Hand-over note, servo motor for the spares and retrofit catalogue

The customer makes motion components. They sell from a catalogue to small machine shops, repairers and teaching labs that keep older single-axis machines running. They want a DC servo motor with a tachometer, 500 a year. Users fit it themselves, so it must drop into what is already there.

**Fixed by the machine**
- Face: NEMA 34, with a 73.03 mm pilot and four M5 screws on a 98.43 mm circle.
- Shaft: 12.7 mm diameter, ending 38.1 mm from the mounting face, with a keyway for a 3.18 mm ANSI key. The coupling or pulley drives it directly.
- Amplifier: two power terminals on a 60 V DC bus, 8.51 A continuous and 42 A for one second. Its speed input expects a DC voltage of 7 V per 1,000 rpm.

**What it must do**
- 0.85 N m continuously at 8.51 A, and 4.2 N m for one second.
- 5,000 rpm in both directions.
- Carry 89 N sideways on the shaft, 25 mm out from the mounting face, at top speed.

**Limits**
- Body no more than 210 mm behind the mounting face and 120 mm across, cable loop excluded.
- 4.5 kg at most.
- Indoors, up to 40 °C, bolted to a metal machine plate: IP40.

**Service**
- Parts that wear must be changed from outside with a screwdriver while the motor stays on the machine.
- Power, speed signal and earth leave in one cable that unplugs by hand.

The maker has CNC turning and milling, grinding, presses, sheet metal work, a winding and assembly room and a paint line. Outside suppliers cover castings, mouldings, stampings, gears, magnets, springs, cables and standard parts.

---

The amplifier settles the type. It has two power terminals and no commutation outputs, so a brushless motor would need a new drive on every machine. I build a brushed permanent-magnet motor. The speed input wants a DC voltage, so the tachometer is a small DC generator on the same shaft; an AC one would need a rectifier, which loses the sign of the direction.

**Getting 0.85 N m out of 8.51 A**

I need 0.1 N m per ampere. Fifteen coils of 16 turns give 480 conductors. With 1.3 mWb a pole, the constant is 480 × 0.0013 / 2π = 0.099 N m/A, or 0.85 N m at 8.51 A. The same flux generates 10.4 V per 1,000 rpm, so 52 V at 5,000 rpm. The winding, 0.39 ohm cold, rises to about 0.61 ohm at 165 °C and takes another 5 V. That leaves 3 V of the 60 for the brushes, which is little.

The armature is 54.8 mm across and 52 mm long, made of 104 sheets of 0.5 mm electrical steel. It is skewed by one slot pitch against cogging. Two ferrite arcs, 135 degrees wide and 68 mm long, leave a 0.6 mm air gap.

I weigh two poles against four. Half of a pole's flux returns through the tube wall: 0.65 mWb over 7.3 × 68 mm is 1.3 T. Four poles would need half that wall. However, the mounting circle already forces a round flange of about 107 mm, so a thinner tube saves mass but no width, and it brings four magnets to place and twice the iron frequency. I keep two poles and the heavy tube. A 5 mm wall would run at 1.9 T, too saturated for mild steel.

The tube is 82.55 mm outside and 89 mm long. At its ends the wall is 6.3 mm, which would leave only 0.6 mm beside an M5 thread, so two M5 × 100 bolts run from the flange to the end bell through the gaps between the magnets. They clear the tube bore by 0.5 mm and the turning armature by 1.1 mm. They hold 8.3 mm of aluminium thread. They stand at 8 and 172 degrees, so the bell fits only one way. That matters because the bell carries the brushes, and their angle to the magnets sets neutral. A dowel clocks the tube to the flange.

**Shaft and bearings**

The 89 N acts 30.5 mm ahead of the front bearing's centre, and the bearings are 120.5 mm apart. The front one carries 89 × 151 / 120.5 = 112 N and the rear one 23 N. A 6202 and a 6001 are far stronger than that; the shaft sizes choose them. The 6202 is locked by a shoulder and circlip in the flange, and by a collar and circlip on the shaft. The 6001 floats in the bell against a wave washer of about 40 N, so heat can't load the pair endways.

The C45 shaft is lightly stressed. At the 12.2 mm grinding relief, bending is 89 × 22 / 178 = 11 MPa. At the keyway, taken as 10.8 mm round, 4.2 N m gives 17 MPa of shear. Even tripled for the notches, both stay far below C45's fatigue limits of about 250 MPa in bending and 150 MPa in shear.

**Carbon, dust and the speed signal**

Brushes on an internal plate would mean opening the motor to change them. I put each one in a radial cartridge instead: a brass guide in an insulating holder, closed by a slotted screw cap on the outside. The 7 × 11 mm copper-graphite carbon runs at 8.51 / 0.77 = 11 A/cm². Its spring presses with 3 N, and 6 mm may wear away.

One long rear housing could hold both sets of brushes, but the motor's conductive dust would then reach the tachometer's commutator. The end bell therefore has a rear wall with a 13 mm hole round the 12 mm shaft. The tachometer sits behind it in its own housing, on an 8 mm stub. It has 3,900 conductors in 0.11 mWb, so 3,900 × 0.00011 × 1,000 / 60 = 7.2 V per 1,000 rpm before load. Its silver-graphite brushes run on silver-alloy bars, and its caps also open from outside.

**Making 500 a year**

At this volume I turn the flange, bell, tachometer housing and cover from 6061-T6, with no casting tools. The spigot and bearing seat of flange and bell are each cut in one chucking, and so are the tube's bore and both registers; this keeps the air gap even. A square flange would be narrower, but its outline would have to be milled, and 107 mm round fits the limit.

Sheets are another matter: 104 × 500 is 52,000 a year, plus 14,000 for the tachometer, so both are stamped in progressive dies. Insulators and brush holders are moulded, in glass-filled PPS for the motor and PBT for the tachometer. The guides are turned and broached brass, and the caps are threaded from phenolic rod. Commutators, magnets, brushes, bearings and the plug are bought.

**One cable**

Seven cores enter under the bell through a moulded rubber elbow, and a steel P-clip takes the pull. Two 16 AWG leads end in spring clips on the brush guides, and the earth goes to a ring terminal. Two thin leads go to a thermal switch, 9 mm across, bonded to the bell's rear wall. The two signal leads pass the turning armature inside a glass-epoxy tube to a small connector under the rear cover, so the tachometer housing comes off without unsoldering. The plug has three 20 A power pins and four signal pins, two of them for the switch; I estimate that 42 A for a second warms the power pins by 12 K, still to be tested. A light 5 to 10 A plug of the same size must not replace it.

**Putting it together**

The core is baked and pressed on the shaft, then the commutator follows, and the coils are wound, varnished and balanced. The front bearing goes into the flange and the armature into the bearing. The tube, with its magnets bonded against pins, is guided over the armature in a fixture, because the magnets pull hard. The bell closes the motor. The tachometer armature is locked on with two set screws while they can still be reached. Its housing, the brushes and the cover follow. Netting guards the shaft in transit. The through-bolt heads lie in the pilot, so opening the motor means taking it off the machine; changing brushes does not.

**Check against the brief**

- 0.85 N m at 8.51 A: missed by the sum, at about 0.82 N m at 5,000 rpm, and still to be tested. The sum has no margin: brush friction, about 0.2 × 6 N × 14 mm = 0.02 N m, comes off it, and with iron and bearing losses the drag at top speed is about 15 W / 524 rad/s = 0.03 N m. The flux is good to about 5%. A hot motor needs 0.88 / 8.51 = 0.103 N m/A, and stronger ferrite would cost speed from cold, so samarium-cobalt magnets, which fade far less with heat, must replace it. A flux 5% off would miss either the torque or 5,000 rpm on 60 V, so it has to be measured on a sample before core length and turns are worked out again; the magnets cost more.
- 4.2 N m for one second: missed with a warm motor, where I expect 3.8 N m at 80 °C. At 20 °C I expect 4.2 N m with no margin, to be tested. At 42 A the cold winding takes 16 V, so the peak is available only up to about 4,000 rpm. Warm, the new motor must still give 4.22 / 42 = 0.1 N m/A at 42 A, where saturation now leaves 3.8 / 42 = 0.09 of the 0.099. That takes a longer core with fewer turns, to be tested at 42 A.
- 5,000 rpm both ways on 60 V: missed at full torque from cold, by the sum. At 20 °C the ferrite is about 10% stronger, so 52 × 1.1 + 3.3 = 60.5 V is gone before the brushes take any. Hot, the new constant takes 0.103 × 524 = 54 V and today's winding 5 V more, which leaves the brushes under 1 V, so the new winding must have less resistance. The new magnets and winding are to be tested at full torque, cold and hot.
- 7 V per 1,000 rpm: to be tested. The sum gives 7.2 V before load, so the magnets must be stabilised until each motor gives 7 V into the amplifier's input. Parting them from their armature can weaken alnico; they must then be charged and stabilised again.
- 89 N on the shaft: met. A 6202 is rated at about 7,700 N; even 200 N, which covers the preload, gives (7,700 / 200)³ / 0.3 = 190,000 hours at 5,000 rpm.
- NEMA 34 face and shaft: met, with a 73.03 mm pilot, four 5.5 mm holes on 98.43 mm, a 12.7 mm shaft ending 38.1 mm out and a keyway for the 3.18 mm key; the key itself isn't supplied. The M5 heads reach the flange's rim, so there is no room for washers.
- Body: met, 189.5 mm long and 107 mm across. The longer core may add 20 mm at most.
- Mass: met by estimate. Tube and magnets 1.48, housings 0.64, rotor 1.23 and everything else 0.34 make 3.7 kg. The longer core and the denser new magnets still have to be added, and may take 0.8 kg.
- 40 °C on a metal plate: to be tested. I estimate a 125 K rise; class H's 180 °C leaves 140 K for the hottest spot. In free air the motor must be derated.
- IP40: to be tested. The front has a bearing shield and no oil seal.
- Wearing parts changed from outside: met for the four brushes. Bearings and commutators wear far more slowly, but the bearings and the motor's commutator need the motor off the machine, and the tachometer's commutator needs hexagon keys, so for them it is missed. I see no cheap cure: will the buyer accept a bench job for these? The round brush guides are held only by the plastic's grip, so tightening the caps on them is to be tested.
- One cable that unplugs by hand: met, once the machine has the matching socket, which isn't supplied.
- Drop into what is already there: missed where the machine lacks that socket or a hand-reset contactor in the amplifier's supply. The user must first fit what is lacking; without the contactor, nothing would stop an overheated motor.

Two risks stay with the user. At 42 A the magnet tips see an estimated 325 of their 380 kA/m, so the current limit must not be raised. The other is heat: the amplifier's I²t limit guards the winding against overload but doesn't feel poor cooling, and an overheated motor can burn someone. That is why the end bell holds the thermal switch. It must open a contactor in the amplifier's supply that stays open until it is reset by hand, or the axis could start by itself as the motor cools. The contactor isn't supplied, since its size depends on that supply; the fitting sheet, still to be written, must show its wiring and forbid running the motor without it. The switch's trip point is still to be found by test, and the motor must not be released before that. The model that follows doesn't have the new magnets, longer core and winding, and must not be released without them.

design.py (build123d, millimetres) builds the pieces and their assembly, and ends with product, the parts list, where each made piece names the folder of its shop programs. Its other words: bodies: what moves as one, the first standing still; joins: how the copies of a body hold; joints: a tree, each at 0 in the pose drawn; loose: taken away before the rest moves; cables: drawn only; order: each copy with the way it comes from, and how far; show: about six seconds of the product at work; stands: false if it is held, hung or bolted down; mounted: what a wall, door or bench holds; in_place: wound, tied or threaded where it sits; yearly: how many are made in a year; spec: the ratings, loads, sizes and flows of such a product; drives: what moves each axis; tools: tool points with their payload. Part 1 of 2:

FILE: design.py
"""Brushed permanent-magnet DC servo motor with DC tachometer, 3.3 inch frame: 0.85 N m at 8.51 A."""

import math
from types import SimpleNamespace

from build123d import *


# Motor coordinates: z runs along the shaft from the mounting face to the rear, x points down, the brushes lie on y.
# Angles count from x toward y. Outlines of turned pieces list their corners as (diameter, z) or (diameter, z, chamfer).

EDGE = 0.3  # broken edge
LEAD_IN = 0.5  # chamfer of spigots, seats and shaft ends
SLIP = 0.06  # play of a spigot in the tube
PRESS = 0.03  # interference of the core's and the commutator's seats
BOND = 0.1  # glue line
DRAFT = 0.03  # of mouldings: on the diameter, per length
PITCH = {3: 0.5, 4: 0.7, 5: 0.8}  # metric coarse threads
CLEARANCE = {3: 3.4, 4: 4.5, 5: 5.5}

# Flange: NEMA 34 pilot and bolt circle
FLANGE_D, FLANGE_T = 107, 9.5
PILOT_D, PILOT_H = 73.03, 3.2
MOUNT_CIRCLE, MOUNT_HOLE, MOUNT_ANGLES = 98.43, 5.5, (45, 135, 225, 315)  # M5 cap screws seat inside the rim; the pilot takes the shear
SPIGOT_H = 3  # both spigots in the tube
HUB_D, HUB_END, LIP_D = 44, 16, 29  # front bearing hub and its lip
BOLT_M, BOLT_L, BOLT_R, BOLT_ANGLES = 5, 100, 31, (8, 172)  # between the magnets; unevenly spaced, so that the bell fits one way only
BOLT_SINK_D, BOLT_SINK, BOLT_SINK_EDGE = 9, 7, 0.2
DOWEL_D, DOWEL_L, DOWEL_R, DOWEL_ANGLE = 3, 8, 38.1, 90  # clocks the tube to the flange, as the bolts do the bell
DOWEL_HOLE = 2.98

# Magnet tube and field
TUBE_D, TUBE_L = 82.55, 89
TUBE_BORE = 68  # the wall carries the magnets' flux back
REGISTER_D, REGISTER_L = 70, SPIGOT_H + 0.5  # takes a spigot at each end of the tube
DOWEL_SOCKET_D, DOWEL_SOCKET = 3.2, 5
AIR_GAP, MAGNET_L, MAGNET_ARC = 0.6, 68, 135
STOP_D, STOP_L, STOP_WALL, STOP_SLOT = 3, 10, 0.6, 0.36  # pins against which the magnets are bonded; ISO 8752 spring pins in the tachometer
STOP_GROOVE = 0.4  # those in the tube are solid ISO 8740 grooved pins, which shut their holes
STOP_TIP, END_STOP_ANGLE = 31, 40  # in the tube's underside, at one edge and one end of each magnet

# End bell; its own z counts from the end of the tube
BELL_Z = FLANGE_T + TUBE_L
BELL_D, BELL_L = 73, 34
CAVITY_D, CAVITY_END = 52, 23
BELL_SPIGOT_H, BELL_SPIGOT_PLAY, DUST_BORE = 2.5, 0.1, 13
BOLT_THREAD = 11
CABLE_HOLE, CABLE_ANGLE = 9, -22
WAY_D, WAY_R, WAY_ANGLE = 4.1, 19, -19  # way for the tachometer's leads
LEAD_TUBE_BORE, LEAD_TUBE_L = 2.8, 52  # carries them past the turning armature, and their socket under the rear cover
EARTH_M, EARTH_L, EARTH_R, EARTH_ANGLE, EARTH_TURN = 3, 8, 19.5, 40, -106
LUG = SimpleNamespace(t=0.8, ring=6, hole=3.2, reach=11, barrel=3.4, barrel_l=5)  # DIN 46234 ring terminal
SADDLE = SimpleNamespace(r=22.8, angle=20, high=13.5, eye=4.4, post=2.4, foot=4, stem=3, depth=4)  # holds the red lead to the wall
WASHER_D, WASHER_BORE, WASHER_T = 6.2, 3.1, 0.8  # DIN 127 B M3, pressed flat
SWITCH = SimpleNamespace(d=9, high=4, r=20.3, angle=-48, leads=2.5, pitch=2, depth=2)  # thermal switch; its leads stand off-centre, toward the cable

# Tachometer housing, field and rear cover; the housing's own z counts from the end of the bell
HOUSING_Z = BELL_Z + BELL_L
HOUSING_D, HOUSING_L = 54.5, 57
RING_SEAT_D, RING_SEAT_END, REAR_BORE = 49, 29, 33  # ring and magnets stop on one shoulder
RING_BORE, RING_L = 45, 20
TACH_GAP, TACH_MAGNET_L, TACH_MAGNET_ARC = 0.5, 16, 110
TACH_STOP_R, TACH_STOP_DEPTH = 19, 5  # a spring pin in that shoulder clocks each magnet
STAY_M, STAY_L, STAY_R, STAY_ANGLES = 3, 55, 20.5, BOLT_ANGLES  # long screws into the bell; the housing fits one way only
CHANNEL_W = 8  # passes the lead tube and its socket
STAY_SINK_D, STAY_SINK, STAY_THREAD = 6, 3.5, 8
COVER_D, COVER_T, COVER_PLAY = 51, 3, 0.1
COVER_M, COVER_SCREW_L, COVER_R, COVER_ANGLES = 3, 8, 20.5, (45, 225)
COVER_SINK_D, COVER_THREAD = 6.8, 6.5
PRY_W, PRY_DEPTH, PRY_ANGLE = 6, 1.5, 75  # lets a screwdriver under the cover

# Shielded bearings, C3: a 6202 locked in the flange, a 6001 that floats against a wave washer in the bell
FRONT = SimpleNamespace(name="6202", bore=15, outside=35, width=11, z=0)
REAR = SimpleNamespace(name="6001", bore=12, outside=28, width=8, z=122)
SEAT_OVER, SEAT_UNDER, FLOAT_PLAY = 0.01, 0.02, 0.02  # k5 on the shaft, N7 in the flange, G6 in the bell
BORE_CLIP = SimpleNamespace(t=1.5, groove=37, slot=1.6, lug=5.4, back=3.4, hole=2.5, gap=6.8)  # DIN 472 35 x 1.5
SHAFT_CLIP = SimpleNamespace(t=1, groove=14.3, slot=1.1, lug=3.6, back=2.2, hole=1.7, gap=3.3, wide=3.4)  # DIN 471 15 x 1
WAVE_D, WAVE_BORE, WAVE_T, WAVE_H = 27.6, 23, 0.3, 1.4  # 3.4 high when free, 40 N
SHIM_BORE, SHIM_T = 20, 0.5  # DIN 988; sets the preload

# Armatures, skewed by one slot pitch. Radii: root and top of a slot; neck, foot and face of a commutator bar
# The sheets carry bonding varnish. They are stacked to height on a mandrel, whose helical bar clocks them and both stars, and baked.
# Liners and wedges run through the stars and stand clear of the iron by the cuff.
SLOTS, SHEET, CUFF_OVER = 15, 0.5, 0.5
SLOT_ANGLE = 360 / SLOTS
MOTOR = SimpleNamespace(
    d=54.8, bore=16, sheets=104, z=32.5, tooth=3.6, root=15.5, top=25.7, mouth=2.2, corner=0.8, liner=0.35, fill=24.9, wedge=0.6,
    star=1.5, collar=14.5, collar_bore=19.2, wall=1.3, head=12.5, spare=1.5,
    hub_bore=14, bush=1.5, foot=10.2, neck=12, face=14, foot_w=2.6, neck_w=1.6, flare=0.5, gap=0.7, bar=19, rim=0.5, notch=(2, 1, 3))
TACH = SimpleNamespace(
    d=30, bore=10, sheets=28, z=146.5, tooth=1.5, root=7.6, top=13.7, mouth=1.2, corner=0.6, liner=0.3, fill=13.1, wedge=0.4,
    star=1, collar=5.5, collar_bore=10, wall=1, head=3.5, spare=0,
    hub_bore=10, bush=0, foot=6.8, neck=8.3, face=9.5, foot_w=1.5, neck_w=1, flare=0.3, gap=0.5, bar=12, rim=0.5, notch=(1.5, 0.5, 2.5))
for a in (MOTOR, TACH):
    a.stack = a.sheets * SHEET
    a.middle = a.z + a.stack / 2
    a.cuff = a.star + CUFF_OVER
    a.inner_r = a.wall / 2  # where the star turns into its collar
    a.outer_r = a.inner_r + a.wall
    a.hub_z = a.z + a.stack + a.collar + a.spare  # the spare room takes up the scatter of the stack's height
    a.hub = a.bar + 2 * a.rim
BAND_W, BAND_T = 3, 1
PUTTY_R, PUTTY_FRONT_R, PUTTY_W, PUTTY_H, PUTTY_ARC = 17.3, 14, 2.6, 1.4, 40

# Shaft: 1/2 inch end with a 1/8 inch keyway
SHAFT_D, SHAFT_OUT = 12.7, 38.1
KEYWAY_W, KEYWAY_L, KEYWAY_DEPTH, KEYWAY_Z = 3.18, 19, 1.9, -25  # ANSI B17.1: 10.8 under the key
SEAT_START, COLLAR_D = -3, 19
STUB_D, STUB_PLAY, STUB_Z, SHAFT_END = 8, 0.02, 135.5, 180  # carries the tachometer
RELIEF_W, RELIEF_DEPTH = 1.3, 0.25  # run-out for the grinding wheel
FLAT_W, FLAT_DEPTH = 5, 0.5
CENTRE_D = 3  # centre holes

# Tachometer sleeve: core and commutator are bonded on its plain barrel, which leaves the bore as reamed
BARREL_D = TACH.bore - BOND
SLEEVE_D, SLEEVE_COLLAR, SLEEVE_L = 18, TACH.z - TACH.collar - STUB_Z, SHAFT_END - STUB_Z
LOCK_M, LOCK_L, LOCK_Z, LOCK_ANGLES = 3, 5, SLEEVE_COLLAR / 2, (180, 270)

# Brush gear. nose, foot, seat, plate, mouth and top are distances from the motor's axis; z counts along the housing that holds it.
# The cap's nose clamps the brush's contact plate on the guide while 0.6 of full thread is still left under the cap; the plate's
# sprung ears wipe the guide as well. The springs press with 3 and 0.9 N, and with 1.9 and 0.65 N after 6 and 3.5 mm of wear,
# when they still lift the uncapped plate 3 mm out of the holder.
BRUSH = SimpleNamespace(
    z=12.5, spot=22.5, seat=34.6, head=19.5, mouth=41.2, cap=16, top=41.5, dish=12, slot=1.5,
    thick=7, wide=11, long=13, wire=0.45, free=24, pigtail=1.6, ear=0.3, ear_l=5.5, face=MOTOR.face,
    guide=15, nose=15.6, foot=21, bore=18, clip=0.6, lead=1.8, crimp=3.2, crimp_at=(6, 9.5))
TACH_BRUSH = SimpleNamespace(
    z=40.5, spot=14.5, seat=26.2, head=14, mouth=30, cap=10, top=32.5, dish=7, slot=1.5,
    thick=4, wide=5, long=9, wire=0.22, free=18, pigtail=0.9, ear=0.15, ear_l=4.5, face=TACH.face,
    guide=9, nose=11, foot=14, bore=12.5, clip=0.4, lead=0.9, crimp=1.7, crimp_at=(3.6, 5.6))
PLATE_T, PLATE_DEPTH, PLATE_PLAY, BRUSH_PLAY, WAY_CHAMFER = 0.3, 6.1, 0.6, 0.1, 0.4
CAP_PITCH, CAP_NOSE, TAP_CLEAR, BOSS_H, COILS = 1, 2.8, 0.5, 1.2, 10
GUIDE_LIP, GUIDE_LIP_T, CLIP_WRAP, CLIP_GRIP, GRIP = 1, 0.8, 230, 0.15, 0.1  # clips and ears are drawn this far into what they press on
HOLDER_PLAY, ROOT_R = 0.2, 0.4  # the holders are bonded in their seats
KEY_SEAT_D, KEY_L = 2.5, 3  # a rib under the holder's head clocks it
DISH_DEPTH, SLOT_DEPTH = 0.4, 1.8
SIDES = (-1, 1)
for b in (BRUSH, TACH_BRUSH):
    b.plate = b.mouth - PLATE_DEPTH
    b.fitted = b.plate - math.sqrt(b.face**2 - b.thick**2 / 4)
    b.spring = b.fitted - b.long - PLATE_T
    b.guide_l = b.plate - PLATE_T - b.nose
    b.thread = PLATE_DEPTH + PLATE_T - TAP_CLEAR  # as deep as the tap's tip goes; its lead takes two pitches of that
    b.key = (b.head - KEY_SEAT_D) / 2  # from the holder's axis
    b.clip_at = (b.nose + GUIDE_LIP_T + b.foot) / 2
    b.clip_w = b.foot - b.nose - GUIDE_LIP_T - 2 * EDGE
    b.crimp_y = (b.guide + b.clip - b.crimp) / 2

# Cable, plug and fittings
AXIS_HEIGHT = FLANGE_D / 2
CABLE_D = 6
ELBOW_R, ELBOW_LEG, ELBOW_STEM, ELBOW_TIGHT = 6, 13, 10.5, 0.3
CLAMP = SimpleNamespace(bore=8.4, t=0.6, wide=8, z=26, seat=36.2, flat=16, m=4, screw=8, thread=8.5)  # P-clip over the elbow's leg
CLAMP.rise = CLAMP.bore / 2 + CLAMP.t
CLAMP.reach = math.sqrt((BELL_D / 2 + ELBOW_R) ** 2 - (CLAMP.seat + CLAMP.rise) ** 2)
CLAMP.angle = CABLE_ANGLE + math.degrees(math.atan2(CLAMP.reach, CLAMP.seat + CLAMP.rise))
TACH_SOCKET, TACH_PLUG, TACH_PLUG_IN, TACH_PITCH = (4.2, 5.5, 7), (2.9, 4.2, 5.3), 3, 1.25  # two keyed poles
PLUG_AT, PLUG_HEADING, PLUG_RISE = (31, -61, 30.5), 17, 30
PLUG_L, PLUG_RING_D, PLUG_RING_L, PLUG_SHELL_D, PLUG_NUT_D, PLUG_NUT = 53, 22, 11.5, 17.5, 19, (22, 34)
PLUG_COLLAR_D, PLUG_COLLAR = 19, (8, 9.5)  # keeps the coupling ring captive
KNURL_TEETH, KNURL_DEPTH = 40, 0.12
GUARD_D, GUARD_WIRE = 11.4, 1
INSERT_D, INSERT, PIN_END, JACKET_END = 15, (7, 14), 16, 25
PLUG_GRIP_BORE, PLUG_GRIP = 5, (JACKET_END + 1, PLUG_NUT[1] - 3)  # the nut squeezes this bush onto the jacket
POWER_PIN, SIGNAL_PIN = SimpleNamespace(d=2, r=4), SimpleNamespace(d=1, r=5.2)  # the contacts of M17 servo plugs
CORES = {  # ETFE, 16 and 26 AWG, on pins 1 to 7: diameter, pin, its angle in the plug, place in the elbow
    "red": SimpleNamespace(d=BRUSH.lead, pin=POWER_PIN, angle=60, lie=(1, 1.4)),
    "black": SimpleNamespace(d=BRUSH.lead, pin=POWER_PIN, angle=300, lie=(-1.3, 1.2)),
    "green": SimpleNamespace(d=TACH_BRUSH.lead, pin=SIGNAL_PIN, angle=105, lie=(0.7, -2.2)),
    "white": SimpleNamespace(d=TACH_BRUSH.lead, pin=SIGNAL_PIN, angle=135, lie=(-0.3, -1.7)),
    "yellow": SimpleNamespace(d=BRUSH.lead, pin=POWER_PIN, angle=180, lie=(1.4, -0.5)),
    "blue": SimpleNamespace(d=TACH_BRUSH.lead, pin=SIGNAL_PIN, angle=225, lie=(-1.3, -1.5)),
    "grey": SimpleNamespace(d=TACH_BRUSH.lead, pin=SIGNAL_PIN, angle=255, lie=(-1.9, -0.2))}
TIE_AT, TIE_ALONG, TIE_TOWARD = (90, -43.5, 68.5), (0.85, 0.33, 0.34), (-0.48, 0.67, 0.56)
TIE_W, TIE_T, TIE_HEAD, TIE_EYE_D, TIE_EYE_HOLE, TIE_REACH = 4.8, 1.3, (8.5, 8.5, 5), 10.6, 4.6, 17
TIE_RIB = 0.7
NET_D, NET_TIP_D, NET_START, NET_L, NET_STRANDS, NET_ROWS = 15.4, 10, -3.6, 50, 7, 8
NET_TIE_Z, NET_TIE_W, NET_TIE_T, NET_TIE_HEAD = -21.8, 2.5, 1, (5, 4.7, 3.6)
LABEL_T = 0.2
RATING_LABEL = SimpleNamespace(z=49, wide=32, long=53, angle=181)
SERVICE_LABEL = SimpleNamespace(z=75, wide=13, long=25, angle=186)

FLANGE_FRONT = [(LIP_D, -PILOT_H, EDGE), (PILOT_D, -PILOT_H, LEAD_IN), (PILOT_D, 0), (FLANGE_D, 0, EDGE)]
FLANGE_BACK = [
    (FLANGE_D, FLANGE_T, EDGE), (REGISTER_D - SLIP, FLANGE_T), (REGISTER_D - SLIP, FLANGE_T + SPIGOT_H, LEAD_IN),
    (HUB_D, FLANGE_T + SPIGOT_H), (HUB_D, HUB_END, LEAD_IN)]
FLANGE_BORE = [(FRONT.outside - SEAT_UNDER, HUB_END, LEAD_IN), (FRONT.outside - SEAT_UNDER, FRONT.z), (LIP_D, FRONT.z)]
TUBE_OUTLINE = [
    (REGISTER_D, 0, EDGE), (TUBE_D, 0, EDGE), (TUBE_D, TUBE_L, EDGE), (REGISTER_D, TUBE_L, EDGE), (REGISTER_D, TUBE_L - REGISTER_L),
    (TUBE_BORE, TUBE_L - REGISTER_L, EDGE), (TUBE_BORE, REGISTER_L, EDGE), (REGISTER_D, REGISTER_L)]
WAVE_SEAT = REAR.z + REAR.width + WAVE_H + SHIM_T - BELL_Z
BELL_END = BELL_L + BELL_SPIGOT_H
BELL_FRONT = [(REGISTER_D - SLIP, -SPIGOT_H, LEAD_IN), (REGISTER_D - SLIP, 0), (BELL_D, 0)]
BELL_BACK = [(BELL_D, BELL_L, LEAD_IN), (RING_SEAT_D - BELL_SPIGOT_PLAY, BELL_L), (RING_SEAT_D - BELL_SPIGOT_PLAY, BELL_END, LEAD_IN)]
BELL_BORE = [
    (DUST_BORE, BELL_END), (DUST_BORE, WAVE_SEAT), (REAR.outside + FLOAT_PLAY, WAVE_SEAT),
    (REAR.outside + FLOAT_PLAY, CAVITY_END, LEAD_IN), (CAVITY_D, CAVITY_END), (CAVITY_D, -SPIGOT_H, LEAD_IN)]
COVER_SEAT = HOUSING_L - COVER_T
HOUSING_OUTSIDE = [(HOUSING_D, 0), (HOUSING_D, HOUSING_L, LEAD_IN)]
HOUSING_RECESS = [(COVER_D, HOUSING_L, EDGE), (COVER_D, COVER_SEAT), (REAR_BORE, COVER_SEAT, EDGE)]
HOUSING_BORE = [(REAR_BORE, RING_SEAT_END, LEAD_IN), (RING_SEAT_D, RING_SEAT_END), (RING_SEAT_D, 0, LEAD_IN)]
COVER_OUTLINE = [(0, 0), (COVER_D - COVER_PLAY, 0, LEAD_IN), (COVER_D - COVER_PLAY, COVER_T, EDGE), (0, COVER_T)]
RING_OUTLINE = [(RING_BORE, 0, EDGE), (RING_SEAT_D - BOND, 0, LEAD_IN), (RING_SEAT_D - BOND, RING_L, LEAD_IN), (RING_BORE, RING_L, EDGE)]
SLEEVE_OUTLINE = [
    (STUB_D, 0, EDGE), (SLEEVE_D, 0, EDGE), (SLEEVE_D, SLEEVE_COLLAR, EDGE), (BARREL_D, SLEEVE_COLLAR),
    (BARREL_D, SLEEVE_L, EDGE), (STUB_D, SLEEVE_L)]
COLLAR_Z = (FRONT.z + FRONT.width, MOTOR.z)  # the front bearing stops on one side, the core on the other
SHAFT_STEPS = [  # diameter, from, to
    (SHAFT_D, -SHAFT_OUT, SEAT_START), (FRONT.bore + SEAT_OVER, SEAT_START, COLLAR_Z[0]), (COLLAR_D, *COLLAR_Z),
    (MOTOR.bore + PRESS, COLLAR_Z[1], MOTOR.hub_z), (MOTOR.hub_bore + PRESS, MOTOR.hub_z, REAR.z),
    (REAR.bore + SEAT_OVER, REAR.z, STUB_Z), (STUB_D - STUB_PLAY, STUB_Z, SHAFT_END)]
SHAFT_GROOVES = [  # diameter, from, width
    (SHAFT_CLIP.groove, FRONT.z - SHAFT_CLIP.slot, SHAFT_CLIP.slot), (SHAFT_D - 2 * RELIEF_DEPTH, SEAT_START - RELIEF_W, RELIEF_W),
    (FRONT.bore - 2 * RELIEF_DEPTH, COLLAR_Z[0] - RELIEF_W, RELIEF_W), (REAR.bore - 2 * RELIEF_DEPTH, REAR.z, RELIEF_W),
    (STUB_D - 2 * RELIEF_DEPTH, STUB_Z, RELIEF_W), (MOTOR.hub_bore - 2 * RELIEF_DEPTH, MOTOR.hub_z, RELIEF_W)]
EDGE_STOP_ANGLE = 90 - MAGNET_ARC / 2 - math.degrees(math.asin(STOP_D / 2 / (STOP_TIP + STOP_WALL)))
TUBE_STOPS = [  # angle, z along the tube
    (side * angle, MOTOR.middle - FLANGE_T - ahead) for angle, ahead in ((EDGE_STOP_ANGLE, 0), (END_STOP_ANGLE, (MAGNET_L + STOP_D) / 2)) for side in SIDES]
TACH_STOP_ANGLES = [side * (90 + TACH_MAGNET_ARC / 2 + math.degrees(math.asin(STOP_D / 2 / TACH_STOP_R))) for side in SIDES]

UP = (Align.CENTER, Align.CENTER, Align.MIN)
DOWN = (Align.CENTER, Align.CENTER, Align.MAX)


def polar(radius, angle):
    return radius * math.cos(math.radians(angle)), radius * math.sin(math.radians(angle))


def ring_of(radius, angles, z=0):
    return [(*polar(radius, angle), z) for angle in angles]


def radial(angle, radius, z):
    """A plane that faces outward at that angle; its y lies along the motor."""
    return Plane((*polar(radius, angle), z), x_dir=(*polar(1, angle + 90), 0), z_dir=(*polar(1, angle), 0))


def chamfered(corners):
    """The (diameter, z) points of a closed outline, with its chamfers cut."""
    points = []
    for k, (d, z, *size) in enumerate(corners):
        if not size:
            points.append((d, z))
            continue
        for other in (corners[k - 1], corners[(k + 1) % len(corners)]):
            share = size[0] / math.hypot((other[0] - d) / 2, other[1] - z)
            points.append((d + (other[0] - d) * share, z + (other[1] - z) * share))
    return points


def half_section(corners):
    with BuildSketch(Plane.XZ, mode=Mode.PRIVATE) as section:
        with BuildLine():
            Polyline([(d / 2, z) for d, z in chamfered(corners)], close=True)
        make_face()
    return section.sketch


def drill_depth(m, thread):
    """Depth of the tap drill under a blind thread."""
    return thread + 3 * PITCH[m]


def tapped_hole(m, thread):
    """A blind tapped hole that runs down from z = 0."""
    with BuildPart(mode=Mode.PRIVATE) as hole:
        Cylinder(m / 2, thread, align=DOWN)
        Cylinder((m - PITCH[m]) / 2, drill_depth(m, thread), align=DOWN)
    return hole.part


def holder_bore(b):
    """Reamed seat of a brush holder with its spot face and the notch for its rib, along z from the motor's axis."""
    with BuildPart(mode=Mode.PRIVATE) as bore:
        revolve(half_section([(0, 0), (b.bore, 0), (b.bore, b.seat, EDGE), (b.spot, b.seat), (b.spot, b.top), (0, b.top)]), Axis.Z)
        with Locations((0, b.key, b.seat)):
            Cylinder(KEY_SEAT_D / 2, KEY_L + LEAD_IN, align=DOWN)
    return bore.part


# ---- Housing

def make_flange():
    with BuildPart() as flange:
        revolve(half_section(FLANGE_FRONT + FLANGE_BACK + FLANGE_BORE), Axis.Z)
        with Locations((0, 0, FRONT.z + FRONT.width)):
            Cylinder(BORE_CLIP.groove / 2, BORE_CLIP.slot, align=UP, mode=Mode.SUBTRACT)
        with Locations(*ring_of(MOUNT_CIRCLE / 2, MOUNT_ANGLES)):
            Hole(MOUNT_HOLE / 2)
        chamfer(flange.edges(Select.LAST).filter_by(GeomType.CIRCLE), EDGE)
        with Locations(*ring_of(BOLT_R, BOLT_ANGLES, -PILOT_H)):
            Hole(CLEARANCE[BOLT_M] / 2)
            Cylinder(BOLT_SINK_D / 2, BOLT_SINK, align=UP, mode=Mode.SUBTRACT)
        chamfer(flange.edges(Select.LAST).filter_by(GeomType.CIRCLE).group_by(Axis.Z)[0], BOLT_SINK_EDGE)
        with Locations((*polar(DOWEL_R, DOWEL_ANGLE), FLANGE_T)):
            Hole(DOWEL_HOLE / 2, DOWEL_L / 2 + 1)
    return flange.part


def make_magnet_tube():
    with BuildPart() as tube:
        revolve(half_section(TUBE_OUTLINE), Axis.Z)
        with Locations(polar(DOWEL_R, DOWEL_ANGLE)):
            Hole(DOWEL_SOCKET_D / 2, DOWEL_SOCKET)
        with Locations(*[radial(angle, 0, z) for angle, z in TUBE_STOPS]):
            Cylinder(STOP_D / 2, TUBE_D, align=UP, mode=Mode.SUBTRACT)
    return tube.part


def make_end_bell():
    with BuildPart() as bell:
        revolve(half_section(BELL_FRONT + BELL_BACK + BELL_BORE), Axis.Z)
        with Locations(*[radial(90 * side, 0, BRUSH.z) for side in SIDES]):
            add(holder_bore(BRUSH), mode=Mode.SUBTRACT)
        with Locations(radial(CABLE_ANGLE, 0, BRUSH.z)):
            Cylinder(CABLE_HOLE / 2, BELL_D, align=UP, mode=Mode.SUBTRACT)
        with Locations(*[Location(at, (180, 0, 0)) for at in ring_of(BOLT_R, BOLT_ANGLES, -SPIGOT_H)]):
            add(tapped_hole(BOLT_M, BOLT_THREAD), mode=Mode.SUBTRACT)
        with BuildSketch(radial(CLAMP.angle, CLAMP.seat, CLAMP.z - CLAMP.wide / 2 - 1)):
            Rectangle(BELL_D, CLAMP.flat, align=(Align.CENTER, Align.MIN))
        extrude(amount=ELBOW_R, mode=Mode.SUBTRACT)
        with Locations(radial(CLAMP.angle, CLAMP.seat, CLAMP.z)):
            add(tapped_hole(CLAMP.m, CLAMP.thread), mode=Mode.SUBTRACT)
        with Locations((*polar(SADDLE.r, SADDLE.angle), CAVITY_END)):
            Cylinder(SADDLE.stem / 2, SADDLE.depth, align=UP, mode=Mode.SUBTRACT)
        with Locations(*ring_of(STAY_R, STAY_ANGLES, BELL_END)):
            add(tapped_hole(STAY_M, STAY_THREAD), mode=Mode.SUBTRACT)
        for size, at in ((WAY_D, polar(WAY_R, WAY_ANGLE)), (EARTH_M, polar(EARTH_R, EARTH_ANGLE))):
            with Locations((*at, CAVITY_END)):
                Cylinder(size / 2, BELL_END - CAVITY_END, align=UP, mode=Mode.SUBTRACT)
    return bell.part


def make_tach_housing():
    with BuildPart() as housing:
        revolve(half_section(HOUSING_OUTSIDE + HOUSING_RECESS + HOUSING_BORE), Axis.Z)
        with Locations(*[radial(90 * side, 0, TACH_BRUSH.z) for side in SIDES]):
            add(holder_bore(TACH_BRUSH), mode=Mode.SUBTRACT)
        with Locations(*ring_of(STAY_R, STAY_ANGLES, COVER_SEAT)):
            Cylinder(CLEARANCE[STAY_M] / 2, COVER_SEAT - RING_SEAT_END, align=DOWN, mode=Mode.SUBTRACT)
            Cylinder(STAY_SINK_D / 2, STAY_SINK, align=DOWN, mode=Mode.SUBTRACT)
        with Locations(*ring_of(TACH_STOP_R, TACH_STOP_ANGLES, RING_SEAT_END)):
            Cylinder(STOP_D / 2, TACH_STOP_DEPTH, align=UP, mode=Mode.SUBTRACT)
        with BuildSketch(Plane.XY.offset(RING_SEAT_END)):
            with Locations(polar(WAY_R / 2, WAY_ANGLE)):
                SlotCenterToCenter(WAY_R, CHANNEL_W, rotation=WAY_ANGLE)
        extrude(amount=COVER_SEAT - RING_SEAT_END, mode=Mode.SUBTRACT)
        with BuildSketch(Plane.XY.offset(HOUSING_L)):
            with Locations(polar((COVER_D + PRY_W) / 2, PRY_ANGLE)):
                SlotCenterToCenter(PRY_W, PRY_W, rotation=PRY_ANGLE)
        extrude(amount=-COVER_T - PRY_DEPTH, mode=Mode.SUBTRACT)
        with Locations(*ring_of(COVER_R, COVER_ANGLES, COVER_SEAT)):
            add(tapped_hole(COVER_M, COVER_THREAD), mode=Mode.SUBTRACT)
    return housing.part


def make_rear_cover():
    with BuildPart() as cover:
        revolve(half_section(COVER_OUTLINE), Axis.Z)
        with Locations(*ring_of(COVER_R, COVER_ANGLES, COVER_T)):
            CounterSinkHole(CLEARANCE[COVER_M] / 2, COVER_SINK_D / 2, counter_sink_angle=90)
    return cover.part


def make_return_ring():
    with BuildPart() as ring:
        revolve(half_section(RING_OUTLINE), Axis.Z)
    return ring.part


def arc_magnet(inside, outside, length, arc):
    with BuildPart() as magnet:
        with BuildSketch(Plane.XZ.rotated((0, 0, -arc / 2))) as section:
            with Locations(((inside + outside) / 4, 0)):
                Rectangle((outside - inside) / 2, length)
            chamfer(section.vertices(), LEAD_IN)
        revolve(axis=Axis.Z, revolution_arc=arc)
    return magnet.part


def make_field_magnet():
    return arc_magnet(MOTOR.d + 2 * AIR_GAP, TUBE_BORE - BOND, MAGNET_L, MAGNET_ARC)


def make_tach_magnet():
    return arc_magnet(TACH.d + 2 * TACH_GAP, RING_BORE - BOND, TACH_MAGNET_L, TACH_MAGNET_ARC)


# ---- Shaft and armatures

def shaft_outline():
    """Each step is chamfered on the side from which pieces go onto it; the collar on both."""
    corners = []
    for d, start, end in SHAFT_STEPS:
        size = LEAD_IN if start == -SHAFT_OUT or end == SHAFT_END else EDGE
        corners += [(d, start, size) if start <= COLLAR_Z[0] else (d, start), (d, end, size) if end >= COLLAR_Z[1] else (d, end)]
    return [(0, CENTRE_D / 2 - SHAFT_OUT), (CENTRE_D, -SHAFT_OUT), *corners, (CENTRE_D, SHAFT_END), (0, SHAFT_END - CENTRE_D / 2)]


def make_shaft():
    with BuildPart() as shaft:
        revolve(half_section(shaft_outline()), Axis.Z)
        for d, start, width in SHAFT_GROOVES:
            revolve(half_section([(d, start), (COLLAR_D, start), (COLLAR_D, start + width), (d, start + width)]), Axis.Z, mode=Mode.SUBTRACT)
        with BuildSketch(radial(180, SHAFT_D / 2, KEYWAY_Z)):
            SlotOverall(KEYWAY_L, KEYWAY_W, rotation=90)
        extrude(amount=-KEYWAY_DEPTH, mode=Mode.SUBTRACT)
        with Locations(radial(LOCK_ANGLES[0], STUB_D / 2 - FLAT_DEPTH, STUB_Z + LOCK_Z)):
            Box(STUB_D, FLAT_W, FLAT_DEPTH, align=UP, mode=Mode.SUBTRACT)  # for the tachometer's set screw
    return shaft.part


def flank(a, x, inset=0):
    """Half the width of a slot between parallel teeth, at x."""
    half = math.radians(SLOT_ANGLE / 2)
    return x * math.tan(half) - (a.tooth / 2 + inset) / math.cos(half)


def slot_corners(a):
    """One slot of a lamination as (x, y, corner radius), running out past the rim."""
    side = [(a.root, flank(a, a.root), a.corner), (a.top, flank(a, a.top), SHEET / 2), ((2 * a.top + a.d / 2) / 3, a.mouth / 2, SHEET / 2), (a.d / 2 + 1, a.mouth / 2, SHEET / 2)]
    return [(x, -y, r) for x, y, r in side] + side[::-1]


def rounded_polygon(corners):
    with BuildSketch(mode=Mode.PRIVATE) as sketch:
        with BuildLine():
            Polyline([c[:2] for c in corners], close=True)
        make_face()
        for x, y, radius in corners:
            if radius:
                fillet(sketch.vertices().sort_by_distance((x, y, 0))[0], radius)
    return sketch.sketch


def slot_room(a, inset, top):
    """What is left of a slot at that distance from the iron, up to x = top."""
    root = a.root + inset
    side = [(root, flank(a, root, inset), a.corner - inset), (top, flank(a, top, inset), 0)]
    return rounded_polygon([(x, -y, r) for x, y, r in side] + side[::-1])


def through_slot(a, sketch):
    """A section drawn along the stack with its skew, and straight on through the star at each end."""
    with BuildPart(mode=Mode.PRIVATE) as length:
        add(Solid.extrude_linear_with_rotation(sketch.face(), (0, 0, 0), (0, 0, a.stack), SLOT_ANGLE))
        extrude(length.faces().sort_by(Axis.Z)[0], amount=a.cuff)
        extrude(length.faces().sort_by(Axis.Z)[-1], amount=a.cuff)
    return length.part


def make_lamination(a=MOTOR):
    slot = rounded_polygon(slot_corners(a))
    with BuildPart() as lamination:
        with BuildSketch():
            Circle(a.d / 2)
            Circle(a.bore / 2, mode=Mode.SUBTRACT)
            with PolarLocations(0, SLOTS):
                add(slot, mode=Mode.SUBTRACT)
        extrude(amount=SHEET)
    return lamination.part


def make_end_insulator(a=MOTOR):
    """A star that covers the ends of the teeth, with a drafted collar that covers the shaft."""
    slot, draft = slot_room(a, 0, a.d / 2), a.collar * DRAFT / 2
    bore, outside = a.collar_bore / 2, a.collar_bore / 2 + a.wall
    with BuildPart() as insulator:
        with BuildSketch(Plane.XZ):
            add(rounded_polygon([
                (bore, 0, a.outer_r), (a.fill, 0, 0), (a.fill, a.star, 0), (outside, a.star, a.inner_r), (outside - draft, a.collar, 0),
                (bore + draft, a.collar, 0), (bore, 2 * a.star, 0)]))
        revolve(axis=Axis.Z)
        with BuildSketch():
            with PolarLocations(0, SLOTS):
                add(slot)
        extrude(amount=a.star, mode=Mode.SUBTRACT)
    return insulator.part


def make_slot_liner(a=MOTOR):
    """Its sides rise past the coil and lap the wedge."""
    outside, inside = slot_room(a, BOND, a.fill + BOND + a.wedge), slot_room(a, a.liner - BOND / 2, a.d / 2)
    with BuildPart() as liner:
        with BuildSketch(mode=Mode.PRIVATE) as section:
            add(outside)
            add(inside, mode=Mode.SUBTRACT)
        add(through_slot(a, section.sketch))
    return liner.part


def make_slot_wedge(a=MOTOR):
    side = [(x, flank(a, x, a.liner), 0) for x in (a.fill + BOND, a.fill + BOND + a.wedge)]
    with BuildPart() as wedge:
        add(through_slot(a, rounded_polygon([(x, -y, r) for x, y, r in side] + side[::-1])))
    return wedge.part


def end_turns(a):
    """The heads of the coils, laid over each other like the strands of a rope; they rise from z = 0."""
    with BuildPart(mode=Mode.PRIVATE) as heads:
        for rise, share in ((0, 0.99), (0.35, 0.99), (0.7, 0.96), (1, 0.86)):
            with BuildSketch(Plane.XY.offset(rise * a.head)):
                with BuildLine():
                    Spline([polar(a.fill * (share + 0.025 * (-1) ** k), SLOT_ANGLE * (k / 2 + rise)) for k in range(2 * SLOTS)], periodic=True)
                make_face()
        loft()
        Cylinder(a.collar_bore / 2 + a.wall, a.head, align=UP, mode=Mode.SUBTRACT)
    return heads.part


def make_winding(a=MOTOR):
    """Fifteen coils: their sides in the slots, their heads at both ends, and their leads to the bars."""
    side, heads = through_slot(a, slot_room(a, a.liner, a.fill)), end_turns(a)
    width, depth, length = a.notch
    with BuildPart() as winding:
        with Locations((0, 0, a.stack + a.cuff), Location((0, 0, -a.cuff), (180, 0, 0))):
            add(heads)
        with PolarLocations(0, SLOTS):
            add(side)
        with Locations((0, 0, a.stack + a.cuff + a.head)):
            with PolarLocations(a.face - depth / 2, SLOTS):
                Box(depth, width, a.collar + a.spare - a.cuff - a.head + a.rim + length - width / 2, align=UP)
    return winding.part


def make_band(a=MOTOR):
    inside = 2 * math.hypot(a.face, a.notch[0] / 2)
    with BuildPart() as band:
        revolve(half_section([(inside, 0), (inside + 2 * BAND_T, 0, EDGE), (inside + 2 * BAND_T, BAND_W, EDGE), (inside, BAND_W)]), Axis.Z)
    return band.part


def make_balance_putty():
    with BuildPart() as putty:
        with BuildSketch():
            SlotArc(Edge.make_circle(PUTTY_R, start_angle=-PUTTY_ARC / 2, end_angle=PUTTY_ARC / 2), PUTTY_W)
        extrude(amount=PUTTY_H)
        fillet(putty.faces().sort_by(Axis.Z)[-1].edges(), PUTTY_W / 3)
    return putty.part


# Both commutators are bought moulded, and are drawn as skimmed and undercut on their armatures

def bar_section(a):
    """A commutator bar: a sector of the track, less the gaps, on a dovetail root."""
    with BuildSketch(mode=Mode.PRIVATE) as section:
        Circle(a.face)
        Circle(a.neck, mode=Mode.SUBTRACT)
        apex = a.gap / 2 / math.sin(math.radians(SLOT_ANGLE / 2))
        x, y = polar(a.face, SLOT_ANGLE / 2)
        Polygon((apex, 0), (apex + x, -y), (apex + x, y), align=None, mode=Mode.INTERSECT)
        side = [(a.foot, a.foot_w / 2), (a.neck - a.flare, a.neck_w / 2), (a.neck, a.neck_w / 2 + a.flare)]
        Polygon(*[(x, -y) for x, y in side], (a.neck + BOND, 0), *side[::-1], align=None)
    return section.sketch


def make_commutator_bar(a=MOTOR):
    width, depth, length = a.notch
    with BuildPart() as bar:
        extrude(bar_section(a), amount=a.bar)
        with BuildSketch(radial(0, a.face, 0)):
            SlotOverall(2 * length, width, rotation=90)  # takes the leads of two coils
        extrude(amount=-depth, mode=Mode.SUBTRACT)
    return bar.part


def make_commutator_hub(a=MOTOR):
    """The resin rises a little into the gaps between the bars."""
    section, inside, outside = bar_section(a), a.hub_bore + 2 * a.bush, 2 * (a.neck + BOND)
    with BuildPart() as hub:
        revolve(half_section([(inside, 0, EDGE), (outside, 0), (outside, a.hub), (inside, a.hub)]), Axis.Z)
        with BuildSketch(Plane.XY.offset(a.rim)):
            with PolarLocations(0, SLOTS):
                add(section)
        extrude(amount=a.bar, mode=Mode.SUBTRACT)
    return hub.part


def make_commutator_bush(a=MOTOR):
    """Steel, moulded into the hub; it takes the press fit."""
    outside = a.hub_bore + 2 * a.bush
    with BuildPart() as bush:
        revolve(half_section([(a.hub_bore, 0, EDGE), (outside, 0), (outside, a.hub), (a.hub_bore, a.hub)]), Axis.Z)
    return bush.part


def make_tach_sleeve():
    with BuildPart() as sleeve:
        revolve(half_section(SLEEVE_OUTLINE), Axis.Z)
        with Locations(*[radial(angle, 0, LOCK_Z) for angle in LOCK_ANGLES]):
            Cylinder(LOCK_M / 2, SLEEVE_D, align=UP, mode=Mode.SUBTRACT)
    return sleeve.part


def make_tach_lamination():
    return make_lamination(TACH)


def make_tach_insulator():
    return make_end_insulator(TACH)


def make_tach_liner():
    return make_slot_liner(TACH)


def make_tach_wedge():
    return make_slot_wedge(TACH)


def make_tach_winding():
    return make_winding(TACH)


def make_tach_bar():
    return make_commutator_bar(TACH)


def make_tach_hub():
    return make_commutator_hub(TACH)


# ---- Brush gear: z points away from the commutator, y lies along the motor

def guide_outline(b):
    """The lip at its nose keeps the lead's clip on."""
    lip = b.guide + GUIDE_LIP
    return [(0, 0), (lip, 0, EDGE), (lip, GUIDE_LIP_T), (b.guide, GUIDE_LIP_T), (b.guide, b.guide_l), (0, b.guide_l)]


def make_brush_guide(b=BRUSH):
    thick, wide = b.thick + BRUSH_PLAY, b.wide + BRUSH_PLAY
    with BuildPart() as guide:
        revolve(half_section(guide_outline(b)), Axis.Z)
        Box(thick, wide, b.guide_l, align=UP, mode=Mode.SUBTRACT)
        for depth in (WAY_CHAMFER, 0):
            grown = WAY_CHAMFER - depth
            with BuildSketch(Plane.XY.offset(b.guide_l - depth)):
                RectangleRounded(thick + 2 * grown, wide + 2 * grown, EDGE + grown)
        loft(mode=Mode.SUBTRACT)  # lead-in for the carbon
    return guide.part


def make_brush_holder(b=BRUSH):
    """Insulating sleeve, moulded over the guide and sharing its origin; the cap screws into its mouth."""
    foot, seat, mouth, body = b.foot - b.nose, b.seat - b.nose, b.mouth - b.nose, b.bore - HOLDER_PLAY
    with BuildPart() as holder:
        revolve(half_section([(0, foot), (body, foot, LEAD_IN), (body, seat), (b.head, seat), (b.head, mouth, EDGE), (0, mouth)]), Axis.Z)
        fillet(holder.edges().filter_by(GeomType.CIRCLE).filter_by_position(Axis.Z, seat - BOND, seat + BOND).sort_by(SortBy.RADIUS)[0], ROOT_R)
        with Locations((0, b.key, seat)):
            Cylinder((KEY_SEAT_D - HOLDER_PLAY) / 2, KEY_L, align=DOWN)
        with Locations((0, 0, mouth)):
            CounterBoreHole(b.guide / 2, b.cap / 2, b.thread)
    return holder.part


def cap_outline(b):
    """Threaded but for its nose, which bears on the brush's contact plate."""
    nose, high = b.cap - 2 * CAP_PITCH, b.top - b.plate
    return [(0, 0), (nose, 0), (nose, CAP_NOSE - CAP_PITCH), (b.cap, CAP_NOSE), (b.cap, high, LEAD_IN), (0, high)]


def make_brush_cap(b=BRUSH):
    with BuildPart() as cap:
        revolve(half_section(cap_outline(b)), Axis.Z)
        with Locations((0, 0, b.top - b.plate)):
            Hole(b.dish / 2, DISH_DEPTH)
        with BuildSketch(Plane.XY.offset(b.top - b.plate)):
            SlotOverall(b.dish - 1, b.slot, rotation=90)
        extrude(amount=-SLOT_DEPTH, mode=Mode.SUBTRACT)
    return cap.part


def make_tach_guide():
    return make_brush_guide(TACH_BRUSH)


def make_tach_holder():
    return make_brush_holder(TACH_BRUSH)


def make_tach_cap():
    return make_brush_cap(TACH_BRUSH)


# A bought brush: its contact plate lies on z = 0 and its carbon points to +z

def spring_boss(b):
    """Centres one end of the spring and grips one end of the pigtail."""
    with BuildPart(mode=Mode.PRIVATE) as boss:
        Cylinder(b.thick / 2 - EDGE - b.wire - BOND / 2, BOSS_H, align=UP)
        Hole(b.pigtail / 2)
    return boss.part


def make_brush_plate(b=BRUSH):
    wall = (b.wide + BRUSH_PLAY) / 2
    ear = [(wall - WAY_CHAMFER, PLATE_T), (wall + GRIP, b.ear_l - 1), (wall - EDGE, b.ear_l)]
    with BuildPart() as plate:
        Cylinder((b.guide - PLATE_PLAY) / 2, PLATE_T, align=UP)
        with BuildSketch(Plane.YZ):
            Polygon(*ear, *[(y - b.ear, z) for y, z in ear[::-1]], align=None)
            mirror(about=Plane.YZ)
        extrude(amount=b.thick / 4, both=True)
        with Locations((0, 0, PLATE_T)):
            add(spring_boss(b))
    return plate.part


def make_brush_spring(b=BRUSH):
    rise = b.spring - b.wire - BOND
    with BuildPart() as spring:
        with BuildLine():
            coil = Helix(rise / COILS, rise, b.thick / 2 - EDGE - b.wire / 2, center=(0, 0, PLATE_T + (BOND + b.wire) / 2))
        with BuildSketch(Plane(origin=coil @ 0, z_dir=coil % 0)):
            Circle(b.wire / 2)
        sweep(is_frenet=True)
    return spring.part


def make_brush_pigtail(b=BRUSH):
    with BuildPart() as pigtail:
        with Locations((0, 0, PLATE_T)):
            Cylinder(b.pigtail / 2, b.spring, align=UP)
    return pigtail.part


def make_brush_carbon(b=BRUSH):
    with BuildPart() as carbon:
        with Locations((0, 0, b.fitted)):
            Box(b.thick, b.wide, b.long, align=DOWN)
        chamfer(carbon.faces().sort_by(Axis.Z)[0].edges(), EDGE)
        with Locations((0, 0, PLATE_T + b.spring - BOSS_H)):
            add(spring_boss(b))
        with Locations(Location((0, 0, b.plate), (90, 0, 0))):
            Cylinder(b.face, 2 * b.wide, mode=Mode.SUBTRACT)  # bedded to the commutator
    return carbon.part


def make_lead_clip(b=BRUSH):
    """Spring terminal for a cartridge brush holder: it opens toward -y, and its crimp barrel points along x."""
    inside, (start, end) = b.guide / 2 - CLIP_GRIP, b.crimp_at
    with BuildPart() as clip:
        with BuildSketch():
            Circle(inside + b.clip)
            Circle(inside, mode=Mode.SUBTRACT)
            Polygon((0, 0), polar(3 * inside, 90 + CLIP_WRAP / 2), polar(3 * inside, 90 - CLIP_WRAP / 2), align=None, mode=Mode.SUBTRACT)
            with Locations(*[polar(inside + b.clip, 90 + side * CLIP_WRAP / 2) for side in SIDES]):
                Circle(0.9 * b.clip)  # curled tips lead it on
            with Locations((0, inside)):
                Rectangle(end, b.clip, align=Align.MIN)
        extrude(amount=b.clip_w / 2, both=True)
        with Locations(Plane((start, b.crimp_y, 0), z_dir=(1, 0, 0))):
            Cylinder(b.crimp / 2, end - start, align=UP)
            Cylinder((b.lead + BOND) / 2, end - start, align=UP, mode=Mode.SUBTRACT)
    return clip.part


# ---- Standard parts

def make_inner_ring(bearing):
    with BuildPart() as ring:
        Cylinder((bearing.bore + 0.32 * (bearing.outside - bearing.bore)) / 2, bearing.width, align=UP)
        Hole(bearing.bore / 2)
    return ring.part


def make_outer_ring(bearing):
    inside = bearing.bore + 0.34 * (bearing.outside - bearing.bore)
    with BuildPart() as ring:
        revolve(half_section([(inside, 0), (bearing.outside, 0, EDGE), (bearing.outside, bearing.width, EDGE), (inside, bearing.width)]), Axis.Z)
    return ring.part


def make_bore_circlip(c=BORE_CLIP):
    outer = c.groove / 2
    reach, across = outer - c.lug + c.hole, c.gap / 2 + c.hole
    turn = math.asin(across / reach)
    with BuildPart() as ring:
        with BuildSketch() as flat:
            Circle(outer + c.back)
            with Locations((0, -0.2 * c.back)):
                Circle(outer - 0.8 * c.back, mode=Mode.SUBTRACT)
            with Locations(Rot(0, 0, math.degrees(turn))):
                with Locations((-c.gap / 4, -outer)):
                    Rectangle(2 * c.hole + c.gap / 2, 2 * c.lug)
            mirror(about=Plane.YZ)
            Circle(outer, mode=Mode.INTERSECT)
            Rectangle(c.gap, 2 * outer, align=(Align.CENTER, Align.MAX), mode=Mode.SUBTRACT)
            fillet(flat.vertices(), 0.2 * c.back)
            with Locations(*[(side * across, -reach * math.cos(turn)) for side in SIDES]):
                Circle(c.hole / 2, mode=Mode.SUBTRACT)
        extrude(amount=c.t)
    return ring.part


def make_shaft_circlip(c=SHAFT_CLIP):
    inner, across = c.groove / 2, (c.gap + c.wide) / 2
    with BuildPart() as ring:
        with BuildSketch() as flat:
            with Locations((0, 0.2 * c.back)):
                Circle(inner + 0.8 * c.back)
            with Locations(*[(side * across, -0.6 * inner) for side in SIDES]):
                Rectangle(c.wide, inner + c.lug, align=(Align.CENTER, Align.MAX))
            Circle(inner + c.lug, mode=Mode.INTERSECT)
            Circle(inner, mode=Mode.SUBTRACT)
            Rectangle(c.gap, inner + 2 * c.lug, align=(Align.CENTER, Align.MAX), mode=Mode.SUBTRACT)
            fillet(flat.vertices(), 0.15 * c.back)
            with Locations(*[(side * across, -math.sqrt((inner + c.lug - c.hole) ** 2 - across**2)) for side in SIDES]):
                Circle(c.hole / 2, mode=Mode.SUBTRACT)
        extrude(amount=c.t)
    return ring.part


def make_wave_washer():
    wave = (WAVE_H - WAVE_T) / 2
    rims = [Edge.make_spline([(*polar(d / 2, angle), wave + polar(wave, 3 * angle)[0]) for angle in range(0, 360, 10)], periodic=True) for d in (WAVE_BORE, WAVE_D)]
    with BuildPart() as washer:
        extrude(Face.make_surface_from_curves(*rims), amount=WAVE_T, dir=(0, 0, 1))
    return washer.part


def screw(m, length, head, top, socket):
    """A shank down from z = 0, under the outline of a head, with a hexagon socket of that size at its top."""
    with BuildPart() as part:
        revolve(half_section([(0, -length), (m, -length, 0.12 * m), *head, (0, top)]), Axis.Z)
        with BuildSketch(Plane.XY.offset(top)):
            RegularPolygon(socket / 2, 6, major_radius=False)
        extrude(amount=-0.5 * m, mode=Mode.SUBTRACT)
    return part.part


def make_cap_screw(m, length):
    head = 1.5 * m + 1
    return screw(m, length, [(m, 0), (head, 0), (head, m, 0.1 * m)], m, 0.8 * m)


def make_set_screw(m, length):
    return screw(m, length, [(m, 0)], 0, m / 2)


def make_countersunk_screw(m, length):
    return screw(m, length, [(m, -0.62 * m), (2.24 * m, 0)], 0, 2 * m / 3)


def make_dowel():
    with BuildPart() as dowel:
        revolve(half_section([(0, 0), (DOWEL_D, 0, EDGE), (DOWEL_D, DOWEL_L, EDGE), (0, DOWEL_L)]), Axis.Z)
    return dowel.part


def make_stop_pin():
    with BuildPart() as pin:
        inside = STOP_D - 2 * STOP_WALL
        revolve(half_section([(inside, 0), (STOP_D, 0, EDGE), (STOP_D, STOP_L, EDGE), (inside, STOP_L)]), Axis.Z)
        Box(STOP_SLOT, STOP_D, STOP_L, align=(Align.CENTER, Align.MAX, Align.MIN), mode=Mode.SUBTRACT)
    return pin.part


def make_grooved_pin():
    """As driven, with the ridges beside its grooves pressed flat."""
    with BuildPart() as pin:
        revolve(half_section([(0, 0), (STOP_D, 0, EDGE), (STOP_D, STOP_L, EDGE), (0, STOP_L)]), Axis.Z)
        with PolarLocations(STOP_D / 2, 3, start_angle=45):
            Box(STOP_GROOVE, STOP_GROOVE, STOP_L, rotation=(0, 0, 45), align=UP, mode=Mode.SUBTRACT)
    return pin.part


def plain_tube(outside, bore, length):
    with BuildPart() as tube:
        Cylinder(outside / 2, length, align=UP)
        Hole(bore / 2)
    return tube.part


def make_shim():
    return plain_tube(REAR.outside, SHIM_BORE, SHIM_T)


def make_lead_tube():
    return plain_tube(WAY_D - BOND, LEAD_TUBE_BORE, LEAD_TUBE_L)


def make_lock_washer():
    with BuildPart() as washer:
        add(plain_tube(WASHER_D, WASHER_BORE, WASHER_T))
        with Locations(Location((WASHER_D / 2, 0, WASHER_T / 2), (30, 0, 0))):
            Box(WASHER_D, EDGE, 4 * WASHER_T, mode=Mode.SUBTRACT)
    return washer.part


def make_earth_terminal():
    with BuildPart() as lug:
        with BuildSketch():
            Circle(LUG.ring / 2)
            Rectangle(LUG.reach, LUG.barrel - LEAD_IN, align=(Align.MIN, Align.CENTER))
            Circle(LUG.hole / 2, mode=Mode.SUBTRACT)
        extrude(amount=LUG.t)
        with Locations(Plane((LUG.reach, 0, LUG.barrel / 2 + BOND), z_dir=(-1, 0, 0))):
            Cylinder(LUG.barrel / 2, LUG.barrel_l, align=UP)
            Cylinder((BRUSH.lead + BOND) / 2, LUG.barrel_l, align=UP, mode=Mode.SUBTRACT)
    return lug.part

# ---- Cable fittings, labels and the shaft's guard

def make_wire_saddle():
    """Its stem points down z into a hole; the lead runs along y through the slit eye."""
    with BuildPart() as saddle:
        revolve(half_section([
            (0, LEAD_IN - SADDLE.depth), (SADDLE.stem + BOND, LEAD_IN - SADDLE.depth, EDGE), (SADDLE.stem + BOND, 0), (SADDLE.foot, 0), (SADDLE.foot, 1),
            (SADDLE.post, 2), (SADDLE.post, SADDLE.high), (0, SADDLE.high)]), Axis.Z)
        with Locations(Plane((0, 0, SADDLE.high), z_dir=(0, 1, 0))):
            Cylinder(SADDLE.eye / 2, SADDLE.stem)
            Cylinder((BRUSH.lead + 2 * BOND) / 2, SADDLE.stem, mode=Mode.SUBTRACT)
        with Locations((0, 0, SADDLE.high)):
            Box(BRUSH.lead / 2, SADDLE.stem, SADDLE.eye, align=UP, mode=Mode.SUBTRACT)
    return saddle.part


def make_tach_socket():
    """Stands on the end of the lead tube; the plug comes down z, and its rib finds the slot."""
    with BuildPart() as socket:
        Box(*TACH_SOCKET, align=UP)
        with Locations((0, 0, TACH_SOCKET[2])):
            Box(TACH_PLUG[0] + BOND, TACH_PLUG[1] + BOND, TACH_PLUG_IN, align=DOWN, mode=Mode.SUBTRACT)
            with Locations((TACH_PLUG[0] / 2, 0)):
                Box(TACH_PLUG[0], TACH_PITCH + BOND, TACH_PLUG_IN, align=DOWN, mode=Mode.SUBTRACT)
        with Locations(*[(0, side * TACH_PITCH / 2) for side in SIDES]):
            Hole((TACH_BRUSH.lead + BOND) / 2, TACH_PLUG_IN)
    return socket.part


def make_tach_plug():
    with BuildPart() as plug:
        Box(*TACH_PLUG, align=UP)
        chamfer(plug.faces().sort_by(Axis.Z)[0].edges(), EDGE)
        with Locations((TACH_PLUG[0] / 2, 0, EDGE)):
            Box(1, TACH_PITCH, TACH_PLUG[2] - EDGE, align=UP)
        with Locations(*[(0, side * TACH_PITCH / 2, TACH_PLUG[2]) for side in SIDES]):
            Hole((TACH_BRUSH.lead + BOND) / 2, TACH_PLUG_IN)
    return plug.part


def make_thermal_switch():
    """Potted in a cap that stands on z = 0; its two leads come out of the top."""
    with BuildPart() as switch:
        Cylinder(SWITCH.d / 2, SWITCH.high, align=UP)
        with Locations(*[(SWITCH.leads, side * SWITCH.pitch / 2, SWITCH.high) for side in SIDES]):
            Hole((TACH_BRUSH.lead + BOND) / 2, SWITCH.depth)
    return switch.part


def make_cable_elbow():
    """Moulded onto the cable: its stem points down z into the bell, its leg along y toward the rear."""
    tight = CABLE_HOLE + ELBOW_TIGHT
    with BuildPart() as elbow:
        with BuildLine(Plane.YZ):
            FilletPolyline((0, -ELBOW_R / 2), (0, ELBOW_R), (ELBOW_R + ELBOW_LEG, ELBOW_R), radius=ELBOW_R)
        with BuildSketch(Plane.XY.offset(-ELBOW_R / 2)):
            Circle(CABLE_HOLE / 2)
            Circle(CABLE_D / 2, mode=Mode.SUBTRACT)
        sweep()
        revolve(half_section([
            (CABLE_D + 1, -ELBOW_STEM), (tight, -ELBOW_STEM, LEAD_IN), (tight, 0), (CABLE_HOLE + 3, 0), (CABLE_HOLE + 3, 1, EDGE), (CABLE_D + 1, 1)]), Axis.Z)
    return elbow.part


def make_cable_clamp():
    """P-clip, drawn shut: the screw stands on z, the loop lies toward -x and runs along y."""
    with BuildPart() as clamp:
        with BuildSketch(Plane.XZ):
            with Locations((-CLAMP.reach, 0)):
                Rectangle(CLAMP.reach + CLAMP.wide / 2, 2 * CLAMP.t, align=Align.MIN)
            with Locations((-CLAMP.reach, CLAMP.rise)):
                Circle(CLAMP.rise)
                Circle(CLAMP.bore / 2, mode=Mode.SUBTRACT)
        extrude(amount=CLAMP.wide / 2, both=True)
        fillet(clamp.edges().filter_by(Axis.Z).group_by(Axis.X)[-1], CLAMP.wide / 3)
        Hole(CLEARANCE[CLAMP.m] / 2)
    return clamp.part


def knurl(d, z):
    """What a straight knurl takes from that diameter."""
    with BuildSketch(Plane.XY.offset(z), mode=Mode.PRIVATE) as grooves:
        with BuildLine():
            Spline([polar(d / 2 - KNURL_DEPTH * (0.2 + k % 2), k * 180 / KNURL_TEETH) for k in range(2 * KNURL_TEETH)], periodic=True)
        ribs = make_face()
        Circle(d / 2 + 1)
        add(ribs, mode=Mode.SUBTRACT)
    return grooves.sketch


def make_plug_ring():
    band = (PLUG_RING_L / 2 - 1, PLUG_COLLAR[1])
    with BuildPart() as ring:
        revolve(half_section([
            (PLUG_COLLAR_D + BOND, 0), (PLUG_RING_D - 1, 0, EDGE), (PLUG_RING_D - 1, band[0]), (PLUG_RING_D, band[0]), (PLUG_RING_D, PLUG_RING_L, 1.2),
            (PLUG_SHELL_D, PLUG_RING_L), (PLUG_SHELL_D, band[1]), (PLUG_COLLAR_D + BOND, band[1])]), Axis.Z)
        extrude(knurl(PLUG_RING_D, band[0]), amount=band[1] - band[0], dir=(0, 0, 1), mode=Mode.SUBTRACT)
    return ring.part


def make_plug_shell():
    start, end = PLUG_NUT
    with BuildPart() as shell:
        revolve(half_section([
            (INSERT_D, 2), (PLUG_SHELL_D, 2, EDGE), (PLUG_SHELL_D, start - 1), (PLUG_SHELL_D - 1, start - LEAD_IN), (PLUG_SHELL_D - 1, start),
            (PLUG_NUT_D, start, LEAD_IN), (PLUG_NUT_D, end - 3.5), (PLUG_NUT_D - 1.5, end - 1.5), (GUARD_D + 2, end), (GUARD_D, end), (GUARD_D, end - 3), (INSERT_D, end - 3)]), Axis.Z)
        revolve(half_section([(INSERT_D, PLUG_COLLAR[0]), *[(PLUG_COLLAR_D, z) for z in PLUG_COLLAR], (INSERT_D, PLUG_COLLAR[1])]), Axis.Z)
        revolve(half_section([(GUARD_D, JACKET_END), (INSERT_D, JACKET_END), (INSERT_D, PLUG_GRIP[0]), (GUARD_D, PLUG_GRIP[0])]), Axis.Z)  # seat of the grip
        extrude(knurl(PLUG_NUT_D, start + 1), amount=end - start - 5.5, dir=(0, 0, 1), mode=Mode.SUBTRACT)
        with Locations((INSERT_D / 2, 0, 2)):
            Box(2, 2, INSERT[0] - 2, align=UP)  # key
    return shell.part


def make_plug_insert():
    with BuildPart() as insert:
        with Locations((0, 0, INSERT[0])):
            Cylinder(INSERT_D / 2, INSERT[1] - INSERT[0], align=UP)
        for c in CORES.values():
            with Locations(polar(c.pin.r, c.angle)):
                Hole(c.pin.d / 2)
    return insert.part


def make_plug_grip():
    """Takes the cable's pull and twist off the solder joints; it is drawn into the jacket that it squeezes."""
    start, end = PLUG_GRIP
    with BuildPart() as grip:
        revolve(half_section([(PLUG_GRIP_BORE, start, LEAD_IN), (INSERT_D, start), (INSERT_D, end), (PLUG_GRIP_BORE, end, LEAD_IN)]), Axis.Z)
    return grip.part


def make_plug_pin(size):
    with BuildPart() as pin:
        revolve(half_section([(0, 2), (size.d, 2, size.d / 4), (size.d, PIN_END), (0, PIN_END)]), Axis.Z)
    return pin.part


def make_plug_guard():
    """Close-wound spring that keeps the cable from kinking."""
    start, inside = PLUG_NUT[1] - 3, GUARD_D / 2 - GUARD_WIRE
    with BuildPart() as guard:
        with BuildSketch(Plane.XZ):
            with BuildLine():
                coils = Spline([(GUARD_D / 2 - 0.1 * GUARD_WIRE * (1 - k % 2), start + k * GUARD_WIRE / 2) for k in range(2 * (PLUG_L - start) // GUARD_WIRE + 1)])
                Polyline(coils @ 1, (inside, PLUG_L), (inside, start), coils @ 0)
            make_face()
        revolve(axis=Axis.Z)
    return guard.part
